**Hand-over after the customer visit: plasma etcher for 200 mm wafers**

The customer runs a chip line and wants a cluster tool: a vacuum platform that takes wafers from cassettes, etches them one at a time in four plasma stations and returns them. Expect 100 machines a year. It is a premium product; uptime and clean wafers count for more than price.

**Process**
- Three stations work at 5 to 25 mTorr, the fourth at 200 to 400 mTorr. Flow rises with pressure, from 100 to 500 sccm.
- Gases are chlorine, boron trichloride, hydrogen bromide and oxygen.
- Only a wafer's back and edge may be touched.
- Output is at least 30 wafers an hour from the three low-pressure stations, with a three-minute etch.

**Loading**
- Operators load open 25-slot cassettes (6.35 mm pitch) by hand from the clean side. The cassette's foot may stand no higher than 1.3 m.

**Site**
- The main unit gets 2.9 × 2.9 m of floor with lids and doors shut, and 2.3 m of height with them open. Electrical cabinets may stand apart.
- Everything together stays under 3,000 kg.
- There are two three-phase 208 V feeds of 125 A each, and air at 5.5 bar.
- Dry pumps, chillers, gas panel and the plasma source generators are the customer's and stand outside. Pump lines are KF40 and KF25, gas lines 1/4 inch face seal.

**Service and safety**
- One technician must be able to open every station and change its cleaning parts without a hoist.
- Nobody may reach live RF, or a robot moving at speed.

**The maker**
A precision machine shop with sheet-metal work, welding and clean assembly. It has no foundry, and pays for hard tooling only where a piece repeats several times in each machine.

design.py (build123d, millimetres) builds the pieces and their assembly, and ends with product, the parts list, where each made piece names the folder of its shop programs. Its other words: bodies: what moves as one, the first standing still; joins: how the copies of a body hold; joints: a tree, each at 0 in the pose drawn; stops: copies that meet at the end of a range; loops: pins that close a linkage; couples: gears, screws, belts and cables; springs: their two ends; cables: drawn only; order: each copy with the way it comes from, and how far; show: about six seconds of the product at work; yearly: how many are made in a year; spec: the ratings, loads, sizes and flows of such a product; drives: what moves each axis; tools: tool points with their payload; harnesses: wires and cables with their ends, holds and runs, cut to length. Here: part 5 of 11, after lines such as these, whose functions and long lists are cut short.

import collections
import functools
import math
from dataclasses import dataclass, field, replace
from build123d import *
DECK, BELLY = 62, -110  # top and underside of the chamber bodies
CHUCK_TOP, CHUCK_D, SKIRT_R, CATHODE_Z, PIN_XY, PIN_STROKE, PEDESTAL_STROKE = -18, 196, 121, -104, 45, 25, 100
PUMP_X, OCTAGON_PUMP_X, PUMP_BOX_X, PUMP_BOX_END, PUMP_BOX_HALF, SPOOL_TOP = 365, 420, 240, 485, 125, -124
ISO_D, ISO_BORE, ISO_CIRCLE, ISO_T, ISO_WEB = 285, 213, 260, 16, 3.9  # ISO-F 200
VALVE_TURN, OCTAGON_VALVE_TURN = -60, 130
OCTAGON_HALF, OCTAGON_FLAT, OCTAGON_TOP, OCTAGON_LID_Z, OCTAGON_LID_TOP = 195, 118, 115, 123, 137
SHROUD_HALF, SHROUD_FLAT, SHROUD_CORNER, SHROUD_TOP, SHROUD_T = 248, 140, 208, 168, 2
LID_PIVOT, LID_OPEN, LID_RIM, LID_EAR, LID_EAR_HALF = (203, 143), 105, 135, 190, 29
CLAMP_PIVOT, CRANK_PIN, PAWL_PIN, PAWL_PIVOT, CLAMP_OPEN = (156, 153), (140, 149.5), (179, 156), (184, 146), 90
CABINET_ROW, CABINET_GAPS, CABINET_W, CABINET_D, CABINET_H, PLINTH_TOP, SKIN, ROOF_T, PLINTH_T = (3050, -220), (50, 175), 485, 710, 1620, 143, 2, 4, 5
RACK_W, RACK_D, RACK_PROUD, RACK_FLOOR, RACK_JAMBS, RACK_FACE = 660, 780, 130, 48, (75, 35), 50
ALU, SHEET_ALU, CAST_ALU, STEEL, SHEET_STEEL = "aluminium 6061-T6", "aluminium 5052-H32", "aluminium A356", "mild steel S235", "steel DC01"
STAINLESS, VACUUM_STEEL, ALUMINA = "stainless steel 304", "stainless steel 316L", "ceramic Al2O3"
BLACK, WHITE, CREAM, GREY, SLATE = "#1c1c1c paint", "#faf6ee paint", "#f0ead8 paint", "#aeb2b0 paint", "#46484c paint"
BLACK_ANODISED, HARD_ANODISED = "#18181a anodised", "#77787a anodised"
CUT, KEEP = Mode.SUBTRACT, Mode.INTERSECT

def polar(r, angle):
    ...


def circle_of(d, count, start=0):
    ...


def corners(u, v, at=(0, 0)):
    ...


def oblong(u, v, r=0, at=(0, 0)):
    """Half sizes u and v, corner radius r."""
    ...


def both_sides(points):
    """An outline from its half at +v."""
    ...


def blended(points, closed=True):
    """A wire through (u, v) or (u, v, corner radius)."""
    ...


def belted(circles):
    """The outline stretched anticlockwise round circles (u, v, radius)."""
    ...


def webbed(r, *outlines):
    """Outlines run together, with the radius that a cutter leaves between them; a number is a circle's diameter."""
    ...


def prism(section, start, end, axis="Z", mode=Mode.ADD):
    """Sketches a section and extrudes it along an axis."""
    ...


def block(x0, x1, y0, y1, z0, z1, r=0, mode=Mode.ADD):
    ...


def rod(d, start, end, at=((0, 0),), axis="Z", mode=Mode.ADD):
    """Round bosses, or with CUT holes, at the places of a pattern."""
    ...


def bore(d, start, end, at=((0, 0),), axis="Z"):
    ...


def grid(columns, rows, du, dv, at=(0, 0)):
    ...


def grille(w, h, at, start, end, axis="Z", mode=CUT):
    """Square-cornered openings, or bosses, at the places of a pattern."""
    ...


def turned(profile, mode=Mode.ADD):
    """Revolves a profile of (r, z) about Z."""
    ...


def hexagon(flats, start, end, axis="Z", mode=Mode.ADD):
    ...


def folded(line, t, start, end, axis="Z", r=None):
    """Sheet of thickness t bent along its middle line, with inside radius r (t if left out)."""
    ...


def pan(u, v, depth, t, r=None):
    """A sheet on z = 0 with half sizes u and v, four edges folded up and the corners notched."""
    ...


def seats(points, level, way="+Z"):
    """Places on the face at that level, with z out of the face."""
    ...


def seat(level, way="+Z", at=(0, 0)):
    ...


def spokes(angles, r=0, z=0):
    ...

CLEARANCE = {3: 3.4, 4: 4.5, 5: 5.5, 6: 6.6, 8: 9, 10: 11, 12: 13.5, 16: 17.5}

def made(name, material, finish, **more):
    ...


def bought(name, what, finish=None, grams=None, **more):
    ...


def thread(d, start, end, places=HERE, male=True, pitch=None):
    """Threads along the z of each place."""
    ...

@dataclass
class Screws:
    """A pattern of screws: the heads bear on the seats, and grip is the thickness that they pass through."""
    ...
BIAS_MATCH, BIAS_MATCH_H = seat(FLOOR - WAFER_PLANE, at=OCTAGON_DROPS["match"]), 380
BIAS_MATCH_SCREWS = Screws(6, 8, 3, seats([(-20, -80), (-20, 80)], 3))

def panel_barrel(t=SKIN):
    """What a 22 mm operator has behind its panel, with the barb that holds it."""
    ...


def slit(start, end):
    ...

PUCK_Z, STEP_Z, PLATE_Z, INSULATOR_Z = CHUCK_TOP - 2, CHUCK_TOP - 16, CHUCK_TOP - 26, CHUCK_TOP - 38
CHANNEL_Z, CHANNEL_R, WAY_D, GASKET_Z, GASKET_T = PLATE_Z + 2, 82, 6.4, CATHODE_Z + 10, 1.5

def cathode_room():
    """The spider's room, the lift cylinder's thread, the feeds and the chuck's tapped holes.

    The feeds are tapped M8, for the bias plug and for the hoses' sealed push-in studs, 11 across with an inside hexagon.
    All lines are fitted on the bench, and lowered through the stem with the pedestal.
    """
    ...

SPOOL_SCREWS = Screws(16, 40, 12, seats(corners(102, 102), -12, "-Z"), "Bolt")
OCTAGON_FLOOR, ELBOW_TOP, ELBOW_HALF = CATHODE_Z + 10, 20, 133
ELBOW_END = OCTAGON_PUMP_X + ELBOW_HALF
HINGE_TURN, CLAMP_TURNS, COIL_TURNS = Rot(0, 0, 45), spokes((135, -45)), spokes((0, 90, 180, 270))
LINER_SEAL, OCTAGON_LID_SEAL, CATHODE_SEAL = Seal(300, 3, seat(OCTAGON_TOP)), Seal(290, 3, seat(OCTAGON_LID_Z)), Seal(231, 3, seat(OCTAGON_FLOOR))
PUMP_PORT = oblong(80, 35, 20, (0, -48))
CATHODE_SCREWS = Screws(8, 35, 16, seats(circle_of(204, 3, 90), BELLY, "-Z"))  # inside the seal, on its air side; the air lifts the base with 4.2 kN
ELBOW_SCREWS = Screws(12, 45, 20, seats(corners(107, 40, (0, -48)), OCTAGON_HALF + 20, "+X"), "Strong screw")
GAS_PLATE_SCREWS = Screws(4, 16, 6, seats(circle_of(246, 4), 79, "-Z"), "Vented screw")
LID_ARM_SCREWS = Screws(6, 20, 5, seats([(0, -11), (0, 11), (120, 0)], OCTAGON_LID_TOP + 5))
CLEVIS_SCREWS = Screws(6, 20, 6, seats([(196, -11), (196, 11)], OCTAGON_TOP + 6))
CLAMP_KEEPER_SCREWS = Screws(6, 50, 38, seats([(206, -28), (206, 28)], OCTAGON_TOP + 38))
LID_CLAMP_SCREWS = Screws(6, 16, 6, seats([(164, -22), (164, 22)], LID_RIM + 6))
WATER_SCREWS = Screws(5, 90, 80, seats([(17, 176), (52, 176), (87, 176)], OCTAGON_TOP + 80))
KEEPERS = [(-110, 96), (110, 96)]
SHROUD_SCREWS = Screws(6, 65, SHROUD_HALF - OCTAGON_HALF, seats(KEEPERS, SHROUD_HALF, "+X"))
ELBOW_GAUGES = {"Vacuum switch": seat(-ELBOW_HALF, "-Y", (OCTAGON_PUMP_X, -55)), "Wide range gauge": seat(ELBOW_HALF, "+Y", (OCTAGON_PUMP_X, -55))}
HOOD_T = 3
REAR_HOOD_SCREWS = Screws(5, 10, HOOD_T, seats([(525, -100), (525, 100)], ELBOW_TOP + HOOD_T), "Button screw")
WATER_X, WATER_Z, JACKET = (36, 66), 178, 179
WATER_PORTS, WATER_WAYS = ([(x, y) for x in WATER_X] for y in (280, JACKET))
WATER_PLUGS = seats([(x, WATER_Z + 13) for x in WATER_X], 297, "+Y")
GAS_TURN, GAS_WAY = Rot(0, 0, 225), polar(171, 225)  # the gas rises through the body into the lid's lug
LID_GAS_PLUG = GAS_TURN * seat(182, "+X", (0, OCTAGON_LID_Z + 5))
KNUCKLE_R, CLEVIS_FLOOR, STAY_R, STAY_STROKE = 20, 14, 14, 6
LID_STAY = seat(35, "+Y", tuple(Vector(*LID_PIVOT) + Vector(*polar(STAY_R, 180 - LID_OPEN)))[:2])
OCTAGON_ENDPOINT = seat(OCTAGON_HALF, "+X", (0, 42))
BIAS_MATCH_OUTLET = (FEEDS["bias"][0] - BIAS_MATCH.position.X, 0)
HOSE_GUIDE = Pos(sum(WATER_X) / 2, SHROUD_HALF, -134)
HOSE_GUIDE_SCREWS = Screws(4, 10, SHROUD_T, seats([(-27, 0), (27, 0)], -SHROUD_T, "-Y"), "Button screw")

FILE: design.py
@made("Cathode base", ALU, HARD_ANODISED)
def make_cathode_base():
    with BuildPart() as part:
        turned([(0, CATHODE_Z), (90, CATHODE_Z), (90, OCTAGON_FLOOR), (125, OCTAGON_FLOOR), (125, INSULATOR_Z), (0, INSULATOR_Z)])
        cathode_room()
        CATHODE_SCREWS.tap()
    return part.part


LINER_EAR = [(140, -48), (174, -46, 14), (184, 0, 120), (174, 46, 14), (140, 48)]


@made("Liner", ALU, "aluminium", inside=HARD_ANODISED)
def make_liner():
    ears = [turn * blended(LINER_EAR) for turn in spokes((0, 180, 270))]
    with BuildPart() as part:
        prism(webbed(6.5, 314, *ears), OCTAGON_TOP, OCTAGON_LID_Z)
        for ear in ears:
            prism(ear, OCTAGON_LID_Z, OCTAGON_LID_TOP - 2)
        rod(289, -90, OCTAGON_TOP)
        bore(280, -90, OCTAGON_LID_Z)
        bore(312, OCTAGON_LID_Z, OCTAGON_LID_TOP)
        slit(-150, 0)
        prism(PUMP_PORT, 100, 150, "X", CUT)
        with Locations(OCTAGON_ENDPOINT):
            bore(10, -60, 0)
        OCTAGON_LID_SEAL.groove()
    return part.part


@made("Octagon lid", ALU, "aluminium", inside=HARD_ANODISED)
def make_octagon_lid():  # a clamp stands on each ear, and its pawl swings down through the notch
    ear = blended(both_sides([(130, LID_EAR_HALF), (LID_EAR, LID_EAR_HALF, 5), (LID_EAR, 9, 2), (176, 9, 6.5)]))
    with BuildPart() as part:
        turned([(0, 100), (114, 100), (114, 85), (133, 85), (133, OCTAGON_LID_Z), (160, OCTAGON_LID_Z), (160, OCTAGON_TOP), (194, OCTAGON_TOP), (194, LID_RIM), (150, LID_RIM), (148, OCTAGON_LID_TOP), (0, OCTAGON_LID_TOP)])
        prism(webbed(6, 300, GAS_TURN * blended(oblong(30, 16, 4, (152, 0))), *[turn * ear for turn in CLAMP_TURNS]), 0, OCTAGON_LID_TOP, mode=KEEP)
        with Locations(LID_GAS_PLUG):
            turned([(0, 0), (4, 0), (4, -12), (2.5, -12), (2.5, -80), (0, -80)], CUT)
        bore(3.5, 100, LID_GAS_PLUG.position.Z, [GAS_WAY, polar(105, 225)])
        GAS_PLATE_SCREWS.tap()
        LID_ARM_SCREWS.at(HINGE_TURN).tap()
        LID_CLAMP_SCREWS.at(CLAMP_TURNS).tap()
    return part.part


@made("Gas plate", ALU, HARD_ANODISED)
def make_gas_plate():
    with BuildPart() as part:
        rod(264, 79, 85)
        bore(1, 79, 85, [p for k in range(1, 5) for p in circle_of(48 * k, 6 * k)])
        GAS_PLATE_SCREWS.clear()
    return part.part


@made("Lid arm", STAINLESS, "polished stainless steel")
def make_lid_arm():  # the stay's pin rides on its knuckle, and drops into the hole as the heel lands on the clevis
    x, z = LID_PIVOT
    opened = lambda u, v, r=0: (*tuple(Vector(x, z) + Vector(u, v).rotate(Axis.Z, LID_OPEN))[:2], r)
    with BuildPart() as part:
        prism([(-18, z - 6), (x + 8, z - 6, 6), opened(1, -CLEVIS_FLOOR, 6), opened(15, -CLEVIS_FLOOR, 2), (x + 2, z + KNUCKLE_R, 10), (x - 14, z + KNUCKLE_R, 12), (x - 25, z + 6, 9), (-18, z + 6)], -22, 22, "Y")
        bore(6.1, -22, 22, [LID_PIVOT], "Y")
        bore(5.2, 12, 22, [(x - STAY_R, z)], "Y")
        LID_ARM_SCREWS.clear(sunk=7)
    return part.part


@made("Lid clevis", STAINLESS, "stainless steel")
def make_lid_clevis():  # its floor stops the lid past centre
    x, z = LID_PIVOT
    with BuildPart() as part:
        prism([(188, OCTAGON_TOP), (220, OCTAGON_TOP), (220, z + 22), (200, z + 22), (188, z + 4)], -35, 35, "Y")
        block(180, 230, -22.2, 22.2, z - CLEVIS_FLOOR, z + 30, mode=CUT)
        bore(6, -35, 35, [LID_PIVOT], "Y")
        with Locations(LID_STAY):
            bore(8, -13, 0)
        CLEVIS_SCREWS.clear(sunk=10)
    return part.part


LID_PLUNGER = "spring-loaded indexing plunger M8, hardened 5 mm pin, 6 mm stroke, with pull knob"


@bought("Lid stay", LID_PLUNGER, "stainless steel", 7, threads=thread(8, 0, -12))
def make_lid_stay():
    with BuildPart() as part:
        rod(8, -12.5, 0)
        hexagon(10, 0, 8)
        bore(5.05, -12.5, 4)
        bore(3.05, 4, 8)
    return part.part


@bought("Lid stay pin", LID_PLUNGER, "black plastic", 10)
def make_lid_stay_pin():  # it bears 5 kN in shear, or 70 N m on the lid, whose weight gives 16
    knob = 8 + STAY_STROKE
    with BuildPart() as part:
        turned([(0, -13), (2, -13), (2.5, -12.5), (2.5, 4), (1.5, 4), (1.5, knob), (5, knob), (5, knob + 6), (8, knob + 9), (8, knob + 14, 2), (0, knob + 14)])
    return part.part


# The handle's crank pulls the pawl up under the keeper by a link. The link's line passes 0.8 under the handle's pivot, so the seal's push, 1150 N at each clamp, presses the handle's toe onto the lid.
# The pawl meets the keeper some 20 degrees before that, and draws the lid down by the O-ring's 0.75 with about 50 N at the loop.
LID_CLAMP = "over-centre lid clamp 1500 N with loop handle, link, pawl and captive screws"
CLAMP_HALF, LINK_HALF, CLAMP_PIN_D, CLAMP_FLOOR, TOGGLE_TOP, KEEPER_X, KEEPER_LIP = 7.5, 3, 5, LID_RIM + 6, 162, 198, 150


@bought("Lid clamp base", LID_CLAMP, BLACK, 170, threads=LID_CLAMP_SCREWS.shanks())
def make_lid_clamp_base():
    gap = CLAMP_HALF + 0.2
    with BuildPart() as part:
        prism([(150, LID_RIM), (LID_EAR, LID_RIM), (LID_EAR, TOGGLE_TOP, 5), (150, TOGGLE_TOP, 5)], -16, 16, "Y")
        block(154, 174, 1 - LID_EAR_HALF, LID_EAR_HALF - 1, LID_RIM, CLAMP_FLOOR, 5)
        block(150, LID_EAR, -gap, gap, CLAMP_FLOOR, TOGGLE_TOP, mode=CUT)
        block(174, LID_EAR, -gap, gap, LID_RIM, CLAMP_FLOOR, mode=CUT)
        rod(CLAMP_PIN_D, -17, 17, [PAWL_PIVOT], "Y")
        for s in (-1, 1):  # the link passes between the handle's two trunnions
            rod(CLAMP_PIN_D, s * (LINK_HALF + 0.4), s * 17, [CLAMP_PIVOT], "Y")
        LID_CLAMP_SCREWS.captive()
    return part.part


@bought("Lid clamp lever", LID_CLAMP, BLACK, 210)
def make_lid_clamp_lever():  # its heel lands on the base when it stands upright
    x, z = CLAMP_PIVOT
    heel = x + z - CLAMP_FLOOR
    with BuildPart() as part:
        prism([(138, OCTAGON_LID_TOP), (146, z - 8), (x + 3, z - 6, 4), (heel, z), (heel, z + 4), (x + 3, z + 6, 4), (142, z + 6, 3), (142, 191, 12), (44, 191, 14), (48, 155, 12), (122, 149), (127, OCTAGON_LID_TOP)], -CLAMP_HALF, CLAMP_HALF, "Y")
        prism([(132, 159, 6), (132, 182, 6), (54, 182, 6), (56, 164, 6)], -CLAMP_HALF, CLAMP_HALF, "Y", CUT)
        block(134, heel, -LINK_HALF - 0.2, LINK_HALF + 0.2, OCTAGON_LID_TOP, z + 16, mode=CUT)
        rod(CLAMP_PIN_D, -CLAMP_HALF, CLAMP_HALF, [CRANK_PIN], "Y")
        bore(CLAMP_PIN_D + 0.1, -CLAMP_HALF, CLAMP_HALF, [CLAMP_PIVOT], "Y")
    return part.part


@bought("Lid clamp link", LID_CLAMP, "stainless steel", 15)
def make_lid_clamp_link():
    with BuildPart() as part:
        prism(belted([(*CRANK_PIN, 4.2), (*PAWL_PIN, 4.2)]), -LINK_HALF, LINK_HALF, "Y")
        bore(CLAMP_PIN_D + 0.1, -LINK_HALF, LINK_HALF, [CRANK_PIN, PAWL_PIN], "Y")
    return part.part


@bought("Lid clamp pawl", LID_CLAMP, BLACK, 30)
def make_lid_clamp_pawl():
    x, z = PAWL_PIVOT
    with BuildPart() as part:
        prism(belted([(*PAWL_PIN, 4.5), (x, z, 5)]), -CLAMP_HALF, CLAMP_HALF, "Y")
        prism([(x, z - 5), (KEEPER_X + 4, KEEPER_LIP - 5, 1), (KEEPER_X + 4, KEEPER_LIP, 1), (x, KEEPER_LIP)], -CLAMP_HALF, CLAMP_HALF, "Y")
        block(x - 12, x + 6, -LINK_HALF - 0.2, LINK_HALF + 0.2, KEEPER_LIP, TOGGLE_TOP, mode=CUT)
        bore(2 * math.dist(PAWL_PIN, PAWL_PIVOT) - 8.8, -LINK_HALF - 0.2, LINK_HALF + 0.2, [PAWL_PIN], "Y")
        rod(CLAMP_PIN_D, -CLAMP_HALF, CLAMP_HALF, [PAWL_PIN], "Y")
        bore(CLAMP_PIN_D + 0.1, -CLAMP_HALF, CLAMP_HALF, [PAWL_PIVOT], "Y")
    return part.part


@bought("Lid clamp keeper", "keeper for a 1500 N lid clamp, with captive screws", BLACK, 380, threads=CLAMP_KEEPER_SCREWS.shanks())
def make_lid_clamp_keeper():
    with BuildPart() as part:
        block(KEEPER_X, 220, -35, 35, OCTAGON_TOP, OCTAGON_TOP + CLAMP_KEEPER_SCREWS.grip, 4)
        prism([(KEEPER_X, KEEPER_LIP), (220, KEEPER_LIP), (220, 160, 3), (KEEPER_X, 160, 3)], -21, 21, "Y")
        block(KEEPER_X, KEEPER_X + 10, -9, 9, OCTAGON_TOP, KEEPER_LIP, mode=CUT)
        CLAMP_KEEPER_SCREWS.captive()
    return part.part


@made("Water manifold", ALU, "aluminium")
def make_water_manifold():
    with BuildPart() as part:
        block(8, 96, 168, 190, OCTAGON_TOP, WATER_Z, 6)
        prism([(8, 168, 6), (96, 168, 6), (96, 190, 6), (83, 196, 6), (83, 297, 10), (19, 297, 10), (19, 196, 6), (8, 190, 6)], WATER_Z, 200)
        bore(12, WATER_Z, WATER_Z + 16, WATER_PORTS)
        bore(WAY_D, OCTAGON_TOP, WATER_PLUGS[0].position.Z + 2, WATER_WAYS)
        with Locations(*WATER_PLUGS):
            turned([(0, 0), (4, 0), (4, -14), (WAY_D / 2, -14), (WAY_D / 2, JACKET - 301), (0, JACKET - 301)], CUT)
        WATER_SCREWS.clear(sunk=5)
    return part.part


@bought("Water coupling", "quick coupling pair 3/8 with M12 stud and hose barb", "stainless steel", 150, threads=thread(12, 0, -10))
def make_water_coupling():
    with BuildPart() as part:
        turned([(3, -10), (6, -10), (6, 0), (10, 0), (10, 40), (13, 40), (13, 56), (9, 56), (9, 76), (6, 76), (6, 84), (3, 84)])
        hexagon(22, 0, 28)
        bore(6, -10, 84)
    return part.part


@made("Field coil", "copper winding", "#c87414 plastic")
def make_field_coil():
    with BuildPart() as part:
        prism(oblong(174, 144, 40), 0, 30)
        prism(oblong(145, -BELLY, 6), 0, 30, mode=CUT)
    return part.part


@made("Coil keeper", ALU, "aluminium")
def make_coil_keeper():  # the coil hangs on it
    top, middle = SHROUD_HALF - SHROUD_T - OCTAGON_HALF, (0, KEEPERS[0][1])
    with BuildPart() as part:
        prism(oblong(143, 14, 7, middle), 0, 30)
        prism(oblong(152, 26, 8, middle), 30, 35)
        rod(18, 35, top, KEEPERS)
        bore(6.6, 0, top, KEEPERS)
    return part.part


def shroud(bottom):
    """A quarter of the black surround: a wall with two wings, and the top folded in over the coil."""
    wall, corner, top = SHROUD_HALF - SHROUD_T / 2, SHROUD_CORNER - SHROUD_T / 2, SHROUD_TOP - SHROUD_T
    folded([(corner + 1, 1 - corner), (wall, -SHROUD_FLAT), (wall, SHROUD_FLAT), (corner + 1, corner - 1)], SHROUD_T, bottom, top - 2.5)
    folded([(wall, top - 20), (wall, top + 1), (220, top + 1)], SHROUD_T, 3 - SHROUD_FLAT, SHROUD_FLAT - 3, "Y")
    prism(both_sides([(200, 120), (161, 160), (SHROUD_CORNER, SHROUD_CORNER - 1), (SHROUD_HALF - 5, SHROUD_FLAT + 8), (SHROUD_HALF - 5, 100)]), top, SHROUD_TOP)
    SHROUD_SCREWS.clear()


@made("Side shroud", SHEET_ALU, "#2c2c2c paint")
def make_side_shroud():
    with BuildPart() as part:
        shroud(-145)
        HOSE_GUIDE_SCREWS.at(Rot(0, 0, -90) * HOSE_GUIDE).clear()
    return part.part


@made("End shroud", SHEET_ALU, "#2c2c2c paint")
def make_end_shroud():
    with BuildPart() as part:
        shroud(DECK + 2)
    return part.part


@made("Hose guide", "PVC", "#70747c plastic")
def make_hose_guide():
    with BuildPart() as part:
        prism([(-36, 0), (36, 0), (36, 60, 10), (-36, 60, 10)], -8, 8)
        prism(oblong(27, 16, 12, (0, WATER_PORTS[0][1] - SHROUD_HALF)), -8, 8, mode=CUT)
        HOSE_GUIDE_SCREWS.tap()
    return part.part


@bought("Bias match", "automatic RF matching network 13.56 MHz 1250 W with interlocked 2 kV chuck supply and captive screws, 24 V 50 W", "zinc steel", 6500, threads=BIAS_MATCH_SCREWS.shanks())
def make_bias_match():  # its jacks look down through the floor plate
    with BuildPart() as part:
        prism(oblong(60, 90, 5), 0, 3)
        prism(oblong(60, 70, 3), 3, BIAS_MATCH_H)
        grille(100, 4, grid(1, 10, 0, 10, (0, BIAS_MATCH_H - 80)), -60, -58, "X")
        rod(20, BIAS_MATCH_H, BIAS_MATCH_H + 30, [BIAS_MATCH_OUTLET])
        BIAS_MATCH_SCREWS.captive()
    return part.part


@made("Pump elbow", ALU, "aluminium", inside=HARD_ANODISED)
def make_pump_elbow():
    flange, box = OCTAGON_HALF + 20, OCTAGON_PUMP_X - ELBOW_HALF
    with BuildPart() as part:
        prism(both_sides([(OCTAGON_HALF, OCTAGON_FLAT), (flange, OCTAGON_FLAT), (flange, 88, 10.5), (box, 88, 10.5), (box, ELBOW_HALF, 6), (ELBOW_END, ELBOW_HALF, 10)]), SPOOL_TOP, ELBOW_TOP)
        prism([(OCTAGON_HALF, BELLY), (box, BELLY), (box, SPOOL_TOP), (ELBOW_END, SPOOL_TOP), (ELBOW_END, ELBOW_TOP), (OCTAGON_HALF, ELBOW_TOP)], -ELBOW_HALF, ELBOW_HALF, "Y", KEEP)
        bore(ISO_BORE, SPOOL_TOP, SPOOL_TOP + 99, [(OCTAGON_PUMP_X, 0)])
        prism(PUMP_PORT, OCTAGON_HALF, OCTAGON_HALF + 98, "X", CUT)
        bore(50, OCTAGON_HALF, OCTAGON_PUMP_X, [(y, -52) for y in (-53, 0, 53)], "X")
        with Locations(*ELBOW_GAUGES.values()):
            bore(12, -32, 0)
        ELBOW_SCREWS.clear()
        SPOOL_SCREWS.at(OCTAGON_STACK).tap()
        REAR_HOOD_SCREWS.tap()
    return part.part


OCTAGON_STACK = Pos(OCTAGON_PUMP_X, 0, SPOOL_TOP) * Rot(0, 0, OCTAGON_VALVE_TURN % 30)

def hood_body(inset, mode):
    """The rear hood's facets, each through three points, with a degree of draft on the walls."""
    top, low, foot, back = SHROUD_TOP - 8, ELBOW_TOP + HOOD_T, SPOOL_TOP + 2, ELBOW_END + 9
    facets = [((0, 0, top), (0, 1, top), (1, 0, top)), ((255, 0, top), (255, 1, top), (308, 0, top - 12)), ((308, 0, top - 12), (308, 1, top - 12), (500, 0, low))]
    walls = [((back, 0, foot), (back, 1, foot), (back - 3, 0, low))]
    for s in (-1, 1):
        walls += [((0, s * 250, foot), (1, s * 250, foot), (0, s * 245, top)), ((450, s * 250, foot), (back, s * 150, foot), (447, s * 248, low))]
        facets += [((0, s * 205, top), (1, s * 205, top), (0, s * 246, top - 45)), ((308, s * 205, top - 12), (500, s * 205, low), (308, s * 246, top - 62))]
    lumps = []
    for planes, roof in ((facets + walls, SHROUD_TOP), (walls, low - inset)):
        lump = Solid.make_box(440 + inset, 520, roof - foot + inset, Plane((SHROUD_FLAT - inset, -260, foot - inset)))
        for a, b, c in planes:
            normal = (Vector(b) - Vector(a)).cross(Vector(c) - Vector(a)).normalized()
            normal *= math.copysign(1, normal.dot(Vector(300, 0, 0) - Vector(a)))
            lump = lump.split(Plane(Vector(a) + normal * inset, z_dir=normal))
        lumps.append(lump)
    add(lumps[0].fuse(lumps[1]), mode=mode)


@made("Rear hood", "cast polyurethane", "#2c2c2c plastic")
def make_rear_hood():
    with BuildPart() as part:
        hood_body(0, Mode.ADD)
        hood_body(HOOD_T, CUT)
        prism(both_sides([(100, 275), (SHROUD_CORNER + 2, SHROUD_CORNER + 2), (SHROUD_HALF + 2, SHROUD_FLAT + 2)]), -200, 200, mode=CUT)
        with Locations(*[(283, 66 * (k - 2.5)) for k in range(6)]):
            prism(oblong(4, 28, 3), 130, 170, mode=CUT)
        REAR_HOOD_SCREWS.clear()
    return part.part


# ---------------------------------------------------------------- power cabinets
WALL_TOP, CABINET_JAMBS, CABINET_HEAD = CABINET_H - ROOF_T, (30, 76), 1555
DOOR_X, DOOR_END, DOOR_FOOT, DOOR_HEAD, DOOR_DEPTH, DOOR_HINGE_Z = 12, 420, 149, 1598, 20, 875
FLAP_X, FLAP_END, FLAP_FOOT, FLAP_HEAD, FLAP_HINGE_Z = 58, 264, 460, 1562, 1010
LAMP_X, STOP_Z, ISOLATOR_Z, HANDLE_AT, LATCHES = 447, 1044, 1246, (364, 845), [(243, 641), (243, 1374)]
LATCH_OPEN, PAST_THE_KEEPER = 90, [(0, 0, 12), (0, -300, 0)]
LAMP_Z = [976 - 71 * k for k in range(10)]
MAIN_LAMPS = {"Green lamp": (1502, 1453, *LAMP_Z[:2]), "Red button": LAMP_Z[2:3], "Amber lamp": LAMP_Z[3:6] + LAMP_Z[7:9], "Hole plug": (1563, *LAMP_Z[6::3])}
SECOND_LAMPS = {"Green lamp": (1502, *LAMP_Z[:2]), "Red button": LAMP_Z[2:3], "Amber lamp": LAMP_Z[3:5], "Hole plug": LAMP_Z[5:6]}
CABLE_SLOTS = {"Cabinet": (85, 400, 55, 155), "Plinth": (85, 400, 340, 440), "Rack": (150, 550, 520, 620)}
ROOF_EYES = {"Cabinet": corners(CABINET_W / 2 - 30, 260, (CABINET_W / 2, 300)), "Rack": corners(RACK_W / 2 - 35, RACK_D / 2 - 40, (RACK_W / 2, RACK_D / 2))}
CABINET_FEET = corners(CABINET_W / 2 - 50, CABINET_D / 2 - 50, (CABINET_W / 2, CABINET_D / 2 - 10))
GEAR_Y, GEAR_FOOT, GEAR_HEAD, RAIL_AT = 170, 280, 1520, (365, 400)  # the mounting plate
EARTH_STUDS = {"Cabinet": seat(GEAR_Y, "-Y", (75, 1490)), "Rack": seat(SKIN, "+X", (560, 450))}  # a cabinet's faces its door
SWITCHGEAR = {"Main breaker": (345, 1220), "Main contactor": (345, 800), "Branch breakers": (164, 1220)}
RAIL_GEAR = {"Fuse terminals": -62, "Control supply": -10, "Safety relay": 50}
DOOR_SWITCH = seat(0, "-Y", (320, 1578))
HANDLE_SCREWS = Screws(5, 10, SKIN, seats([(0, -135), (0, 135)], SKIN, "+Y"), "Button screw")
CATCH_SCREWS = Screws(5, 10, SKIN, seats([(0, -492), (0, 551)], 0, "-Y"), "Button screw")
TAB_SCREWS = replace(CATCH_SCREWS, seats=seats([(26, 379), (26, 397)], 0, "-Y"))
BOND_SCREW = Screws(4, 8, 0, [seat(-DOOR_DEPTH, "-Y", (57, 200))], "Button screw")  # the door's earthing point
ISOLATOR_SCREWS = Screws(5, 10, SKIN, seats([(0, -60), (0, 60)], SKIN, "+Y"), "Button screw")
GEAR_SCREWS = Screws(5, 10, 4, seats(corners(35, 135), -4, "-Y"), "Button screw")
RAIL_SCREWS = Screws(5, 6, 1, seats([(-88, 0), (88, 0)], -1, "-Y"), "Button screw")


def end_plate(kind, w, d, jambs, z, t, lip):
    """A roof or floor on z, with a lip folded to that height between the jambs; the cables pass through its slot."""
    left, right = jambs[0] + 1.5, w - jambs[1] - 1.5
    block(0, w, 0, d, z, z + t, 4)
    block(left - t, right + t, 0, 3 * t, z, z + t, mode=CUT)
    folded([(4 * t, z + t / 2), (t / 2, z + t / 2), (t / 2, lip)], t, left, right, "X")
    block(*CABLE_SLOTS[kind], z, z + t, 30, CUT)


def left_wall(w, d, front, foot, jamb=0):
    """The left side and the back are one sheet."""
    edge = SKIN / 2
    folded([(front, jamb)] * bool(jamb) + [(front, edge), (edge, edge), (edge, d - edge), (w - SKIN, d - edge)], SKIN, foot, WALL_TOP)


def right_wall(w, d, front, foot, jamb=0):
    edge = SKIN / 2
    folded([(w - front, jamb)] * bool(jamb) + [(w - front, edge), (w - edge, edge), (w - edge, d)], SKIN, foot, WALL_TOP)


def back_vents(w, d):
    with Locations(*[(x, d, z) for height in (300, 1450) for x, z in grid(2, 6, 180, 20, (w / 2, height))]):
        prism(oblong(80, 4, 3), -SKIN, 0, "Y", CUT)


@made("Cabinet plinth", STEEL, GREY)
def make_cabinet_plinth():  # it is the floor too
    half, top, skirt, apron, notch = PLINTH_T / 2, PLINTH_TOP - PLINTH_T / 2, 95, 58, 2 * PLINTH_T + 0.5
    front, back = half - DOOR_DEPTH, CABINET_D + 2 * PLINTH_T - half
    left, right = half - 2 * PLINTH_T, CABINET_W + 2 * PLINTH_T - half  # the walls stand inside its bends
    with BuildPart() as part:
        folded([(left, skirt), (left, top), (right, top), (right, skirt)], PLINTH_T, front - half + notch, back + half - notch, "Y")
        folded([(front, skirt), (front, top), (back, top), (back, skirt)], PLINTH_T, left - half + notch, right + half - notch, "X")
        block(88, CABINET_W - 88, -DOOR_DEPTH, PLINTH_T - DOOR_DEPTH, apron, skirt)
        bore(10, -DOOR_DEPTH, 0, [(CABINET_W / 2 + x, 83) for x in (-92, -40, 40, 92)], "Y")
        block(*CABLE_SLOTS["Plinth"], top - half, PLINTH_TOP, 30, CUT)
        bore(16, top - half, PLINTH_TOP, CABINET_FEET)
    return part.part


@bought("Cabinet foot", "levelling mount M16, 70 mm base, 138 high, 5 kN", "blackened steel", 650, material="steel C45", threads=thread(16, PLINTH_TOP - PLINTH_T, PLINTH_TOP + 10))
def make_cabinet_foot():
    shoulder = PLINTH_TOP - PLINTH_T
    with BuildPart() as part:
        turned([(0, 0), (35, 0), (35, 14, 6), (22, 24), (22, 50), (36, 56), (36, shoulder), (8, shoulder), (8, PLINTH_TOP + 10), (0, PLINTH_TOP + 10)])
    return part.part


@made("Cabinet roof", STEEL, GREY)
def make_cabinet_roof():
    with BuildPart() as part:
        end_plate("Cabinet", CABINET_W, CABINET_D, CABINET_JAMBS, WALL_TOP, ROOF_T, CABINET_HEAD)
        bore(CLEARANCE[10], WALL_TOP, CABINET_H, ROOF_EYES["Cabinet"])
        with Locations(DOOR_SWITCH):
            bore(8, -ROOF_T, 0)
    return part.part


@made("Cabinet hinge side", SHEET_STEEL, GREY)
def make_cabinet_hinge_side():
    with BuildPart() as part:
        left_wall(CABINET_W, CABINET_D, CABINET_JAMBS[0], PLINTH_TOP)
        back_vents(CABINET_W, CABINET_D)
    return part.part


def lamp_side(lamps):
    right_wall(CABINET_W, CABINET_D, CABINET_JAMBS[1], PLINTH_TOP)
    bore(22.3, 0, SKIN, [(LAMP_X, z) for heights in (*lamps.values(), [STOP_Z]) for z in heights], "Y")
    prism(oblong(9, 41, 2, (LAMP_X, ISOLATOR_Z)), 0, SKIN, "Y", CUT)
    ISOLATOR_SCREWS.at(Pos(LAMP_X, 0, ISOLATOR_Z)).clear()


@made("Main lamp side", SHEET_STEEL, GREY)
def make_main_lamp_side():
    with BuildPart() as part:
        lamp_side(MAIN_LAMPS)
    return part.part


@made("Second lamp side", SHEET_STEEL, GREY)
def make_second_lamp_side():
    with BuildPart() as part:
        lamp_side(SECOND_LAMPS)
    return part.part


def on_the_plate(x, z):
    return Pos(x, GEAR_Y, z)


@made("Mounting plate", SHEET_STEEL, GREY)
def make_mounting_plate():
    edge = SKIN + 1.25
    with BuildPart() as part:
        folded([(edge, GEAR_Y + 30), (edge, GEAR_Y + 1.25), (CABINET_W - edge, GEAR_Y + 1.25), (CABINET_W - edge, GEAR_Y + 30)], 2.5, GEAR_FOOT, GEAR_HEAD)
        GEAR_SCREWS.at([on_the_plate(*at) for at in SWITCHGEAR.values()]).tap()
        RAIL_SCREWS.at(on_the_plate(*RAIL_AT)).tap()
    return part.part


DOOR_HANDLE = Pos(HANDLE_AT[0], -DOOR_DEPTH, HANDLE_AT[1])
DOOR_LOCK, SPINDLE_AT, CAM_Y, CAM_T = "key-locked swing handle with quarter-turn spindle", (0, 40), DOOR_DEPTH + SKIN + 0.1, 4
CAM_SCREW = Screws(6, 10, 0, [seat(CAM_Y + CAM_T, "+Y", SPINDLE_AT)], "Button screw")
BRANCH_X, BRANCH_ROWS = (-45, 45), (range(-540, -170, 60), range(-90, 100, 60))
ENTRY_Y, ENTRIES = 105, {345: 25.5, 219: 18.5, 149: 16}  # the bundles' diameters by their x; each comes in over its terminals, ahead of the plate


@dataclass
class Latch:
    """A flush lever latch that snaps into an opening of these half sizes in a panel whose face is y = 0. Its pawl lies behind a tab of the frame, and swings clear as the lever is lifted."""

    half_w: float
    half_h: float
    panel: float
    frame: float

    @property
    def pivot(self):
        return 4, 18 - self.half_h

    def opening(self, at, y):
        prism(oblong(self.half_w, self.half_h, at=at), y, y + self.panel, "Y", CUT)

    def keeper(self, at, edge, y):
        """The tab, which reaches in from an edge of the frame"""
        x, top = at[0] - self.half_w - 2, at[1] + self.pivot[1] - 8
        prism([(edge, top), (x, top, 3), (x, top - 28, 3), (edge, top - 28)], y, y + self.frame, "Y")

    def housing(self):
        w, h, back, sill, slot = self.half_w - 0.1, self.half_h - 0.1, self.panel + 0.1, self.pivot[1] - 7, self.half_w - 3
        prism(oblong(self.half_w + 3, self.half_h + 4, 3), -3, 0, "Y")
        block(-w, w, 0, self.panel - 0.2, -h, h)
        prism([(-w, 0), (w, 0), (w, back), (w + 0.6, back), (w - 1, 14), (1 - w, 14), (-w - 0.6, back), (-w, back)], sill, h)
        block(-slot, slot, -3, 14, sill, self.half_h - 17, mode=CUT)
        block(-slot, slot, -3, 0, sill, self.half_h - 14, mode=CUT)
        block(-slot, slot, -3, 9, self.half_h - 14, self.half_h - 2, mode=CUT)  # for the finger
        rod(3, 1 - w, w - 1, [self.pivot], "X")

    def lever(self):
        (_, z), half, grip = self.pivot, self.half_w - 3.1, self.panel + self.frame
        rod(13.8, -half, half, [self.pivot], "X")
        block(-half, half, -3, 0, z + 1, self.half_h - 13)
        block(-half, half, grip, grip + 3, 1 - self.half_h, z)
        bore(3.1, -half, half, [self.pivot], "X")


FLAP_LATCH = Latch(9, 26, SKIN, SKIN)


@made("Cabinet door", SHEET_STEEL, GREY)
def make_cabinet_door():
    with BuildPart() as part:
        with Locations(seat(-DOOR_DEPTH, "+Y", ((DOOR_X + DOOR_END) / 2, (DOOR_FOOT + DOOR_HEAD) / 2))):
            pan((DOOR_END - DOOR_X) / 2, (DOOR_HEAD - DOOR_FOOT) / 2, DOOR_DEPTH, SKIN)
        block(FLAP_X + 15, FLAP_END - 8, -DOOR_DEPTH, 0, FLAP_FOOT + 15, FLAP_HEAD - 15, mode=CUT)
        for at in LATCHES:
            FLAP_LATCH.keeper(at, FLAP_END, -DOOR_DEPTH)
        with Locations(DOOR_HANDLE):
            bore(18, 0, SKIN, [SPINDLE_AT], "Y")
        HANDLE_SCREWS.at(DOOR_HANDLE).clear()
        with Locations(*CATCH_SCREWS.at(DOOR_HANDLE).seats, *TAB_SCREWS.at(DOOR_HANDLE).seats):  # slots, for the long bar's scatter
            prism(oblong(2.9, 4.2, 2.9), -SKIN, 0, mode=CUT)
        BOND_SCREW.tap()
    return part.part


@made("Dead front", SHEET_STEEL, GREY)
def make_dead_front():  # behind the flap only the breakers' faces can be touched
    x, z = SWITCHGEAR["Branch breakers"]
    with BuildPart() as part:
        with Locations(seat(14, "-Y", (x, (FLAP_FOOT + FLAP_HEAD) / 2))):
            pan(106, (FLAP_HEAD - FLAP_FOOT) / 2 - 10, 14 + DOOR_DEPTH - SKIN, SKIN)
        for row in BRANCH_ROWS:
            grille(79, row[-1] - row[0] + 57, [(x + dx, z + (row[0] + row[-1]) / 2) for dx in BRANCH_X], 0, 14, "Y")
    return part.part


@made("Breaker flap", SHEET_STEEL, GREY)
def make_breaker_flap():
    with BuildPart() as part:
        prism([(FLAP_X, FLAP_FOOT, 12), (FLAP_END, FLAP_FOOT, 12), (FLAP_END, FLAP_HEAD, 12), (FLAP_X, FLAP_HEAD, 12)], -SKIN, 0, "Y")
        for at in LATCHES:
            FLAP_LATCH.opening(at, -SKIN)
    return part.part


WELD_HINGE, HINGE_HALF = "weld-on continuous steel hinge 8 x {} with a 90 degree stop", 500


def pin_leaf(half):
    rod(4, -half, half)
    prism([(0, 0), (3.4, 0), (2.4, 2.4), (0, 3.4)], -half, half)
    for z in (-half, 0.8 * half):
        prism([(-4, -4, 3.9), (3, -4, 2.9), (3, 5), (-4, 5)], z, z + 0.2 * half)


def hinge_leaf(half):
    reach = 0.8 * half - 0.2
    prism([(-4, -4, 4), (4, -4, 4), (4, 4.9), (2, 4.9), (0, 4), (-4, 4, 3.9)], -reach, reach)
    bore(7, -reach, reach)
    prism([(-3.6, 0), (-3.6, -3.6, 3), (3.6, -3.6, 3), (3.6, -0.5), (0, 0)], -reach, reach)
    bore(4.1, -reach, reach)


@bought("Hinge pin leaf", WELD_HINGE.format(2 * HINGE_HALF), GREY, 190, material=STEEL)
def make_hinge_pin_leaf():
    with BuildPart() as part:
        pin_leaf(HINGE_HALF)
    return part.part


@bought("Hinge leaf", WELD_HINGE.format(2 * HINGE_HALF), GREY, 240, material=STEEL)
def make_hinge_leaf():
    with BuildPart() as part:
        hinge_leaf(HINGE_HALF)
    return part.part


LEVER_LATCH = "flush lever latch {} with pawl and spring catch, snap-in"


@bought("Flap latch", LEVER_LATCH.format("24 x 60"), "chrome", 25)
def make_flap_latch():
    with BuildPart() as part:
        FLAP_LATCH.housing()
    return part.part


@bought("Flap latch lever", LEVER_LATCH.format("24 x 60"), "chrome", 15)
def make_flap_latch_lever():
    with BuildPart() as part:
        FLAP_LATCH.lever()
    return part.part


@bought("Door handle", DOOR_LOCK, "black plastic", 300, threads=HANDLE_SCREWS.threads())
def make_door_handle():
    with BuildPart() as part:
        prism(oblong(18, 150, 5), -12, 0, "Y")
        bore(16.1, -12, 0, [SPINDLE_AT], "Y")
        block(-15, 2, -9.2, -2.8, SPINDLE_AT[1] - 15, SPINDLE_AT[1] + 2, mode=CUT)
        prism(oblong(14, 32, 2, (0, 110)), -12, -11, "Y", CUT)
        HANDLE_SCREWS.tap(1)
    return part.part


@bought("Door lever", DOOR_LOCK, "black plastic", 180, threads=CAM_SCREW.threads())
def make_door_lever():
    with BuildPart() as part:
        prism([(-12, -120), (-26, -112, 6), (-26, 40, 6), (-12, 65)], -13, 13, "X")
        bore(18, -26, -24, [(0, -65)], "Y")
        grille(2, 12, [(0, -65)], -24, -21, "Y")
        rod(16, -12, CAM_Y, [SPINDLE_AT], "Y")
        block(-2, 2, -9, -3, SPINDLE_AT[1] - 14, SPINDLE_AT[1])  # this lug ends the quarter turn
        prism(oblong(5, 5, at=SPINDLE_AT), CAM_Y, CAM_Y + CAM_T - 0.2, "Y")
        CAM_SCREW.tap()
    return part.part


@bought("Door cam", "cam tongue 60 x 4 with captive screw", "zinc steel", 50, threads=CAM_SCREW.shanks())
def make_door_cam():  # it locks behind the jamb
    with BuildPart() as part:
        prism(belted([(*SPINDLE_AT, 13), (50, SPINDLE_AT[1], 10)]), CAM_Y, CAM_Y + CAM_T, "Y")
        prism(oblong(5.03, 5.03, at=SPINDLE_AT), CAM_Y, CAM_Y + CAM_T, "Y", CUT)
        CAM_SCREW.captive()
    return part.part


@bought("Door catch", "two-point magnetic catch bar, 2 x 60 N", "zinc steel", 900, threads=CATCH_SCREWS.threads() + TAB_SCREWS.threads())
def make_door_catch():  # its poles reach over to the jamb
    low, high = (s.position.Z for s in CATCH_SCREWS.seats)
    with BuildPart() as part:
        block(-10, 10, 8, 14, low, high)
        rod(32, 8, 14, [SPINDLE_AT], "Y")
        bore(18, 8, 14, [SPINDLE_AT], "Y")
        for z in (low, high):
            block(-12, DOOR_END - HANDLE_AT[0] - 4.5, SKIN, DOOR_DEPTH, z - 25, z + 25)
        block(10, 36, SKIN, 14, 369, 407)  # a tab steadies it beside the isolator
        CATCH_SCREWS.tap()
        TAB_SCREWS.tap()
    return part.part


@bought("Door switch", "inductive safety switch, 8 mm range, hollow M8 stud, 24 V 0.5 W", "black plastic", 30, threads=thread(8, 0, -10))
def make_door_switch():  # an open door drops the contactor
    with BuildPart() as part:
        turned([(0, -10), (4, -10), (4, 0), (12, 0), (12, 14, 2), (0, 14)])
    return part.part


ISOLATOR = "flange-mounted disconnect handle with cable operator"
BREAKER = "moulded-case circuit breaker with cable operator, finger-safe terminals and captive screws, 3 poles, 125 A 240 V"
OPERATOR_DEPTH, OPERATOR_CABLE, TOGGLE_Y, TOGGLE_THROW = 45, 7, -117, 30


@bought("Isolator base", ISOLATOR, "zinc steel", 600, threads=ISOLATOR_SCREWS.threads())
def make_isolator_base():
    with BuildPart() as part:
        prism([(0, -85), (-14, -85), (-14, -45), (-42, -20, 12), (-42, 20, 12), (-14, 45), (-14, 85), (0, 85)], -18, 18, "X")
        block(-8.2, 8.2, -50, -14, -50, 50, mode=CUT)
        rod(8, -9, 9, [(-27, 0)], "X")
        block(-8, 8, 0, OPERATOR_DEPTH, -40, 40)  # its crank reaches through the wall and drives the push-pull cable
        bore(OPERATOR_CABLE + 0.5, -14, OPERATOR_DEPTH, axis="Y")
        ISOLATOR_SCREWS.tap()
    return part.part


@bought("Isolator lever", ISOLATOR, "red plastic", 220)
def make_isolator_lever():
    with BuildPart() as part:
        prism(belted([(-27, 0, 11), (-27, 80, 8)]), -8, 8, "X")
        block(-14, 14, -40, -14, 72, 140, 4)
        bore(7, -40, -38, [(0, 98)], "Y")
        bore(8.1, -8, 8, [(-27, 0)], "X")
    return part.part


@functools.cache
def make_lamp(height, square):
    with BuildPart() as part:
        panel_barrel()
        turned([(0, 0), (15, 0), (15, height / 2), (13, height / 2), (12, height, height / 4), (0, height)])
        if square:
            prism(oblong(15.5, 15.5, 2), 0, height / 2)
    return part.part
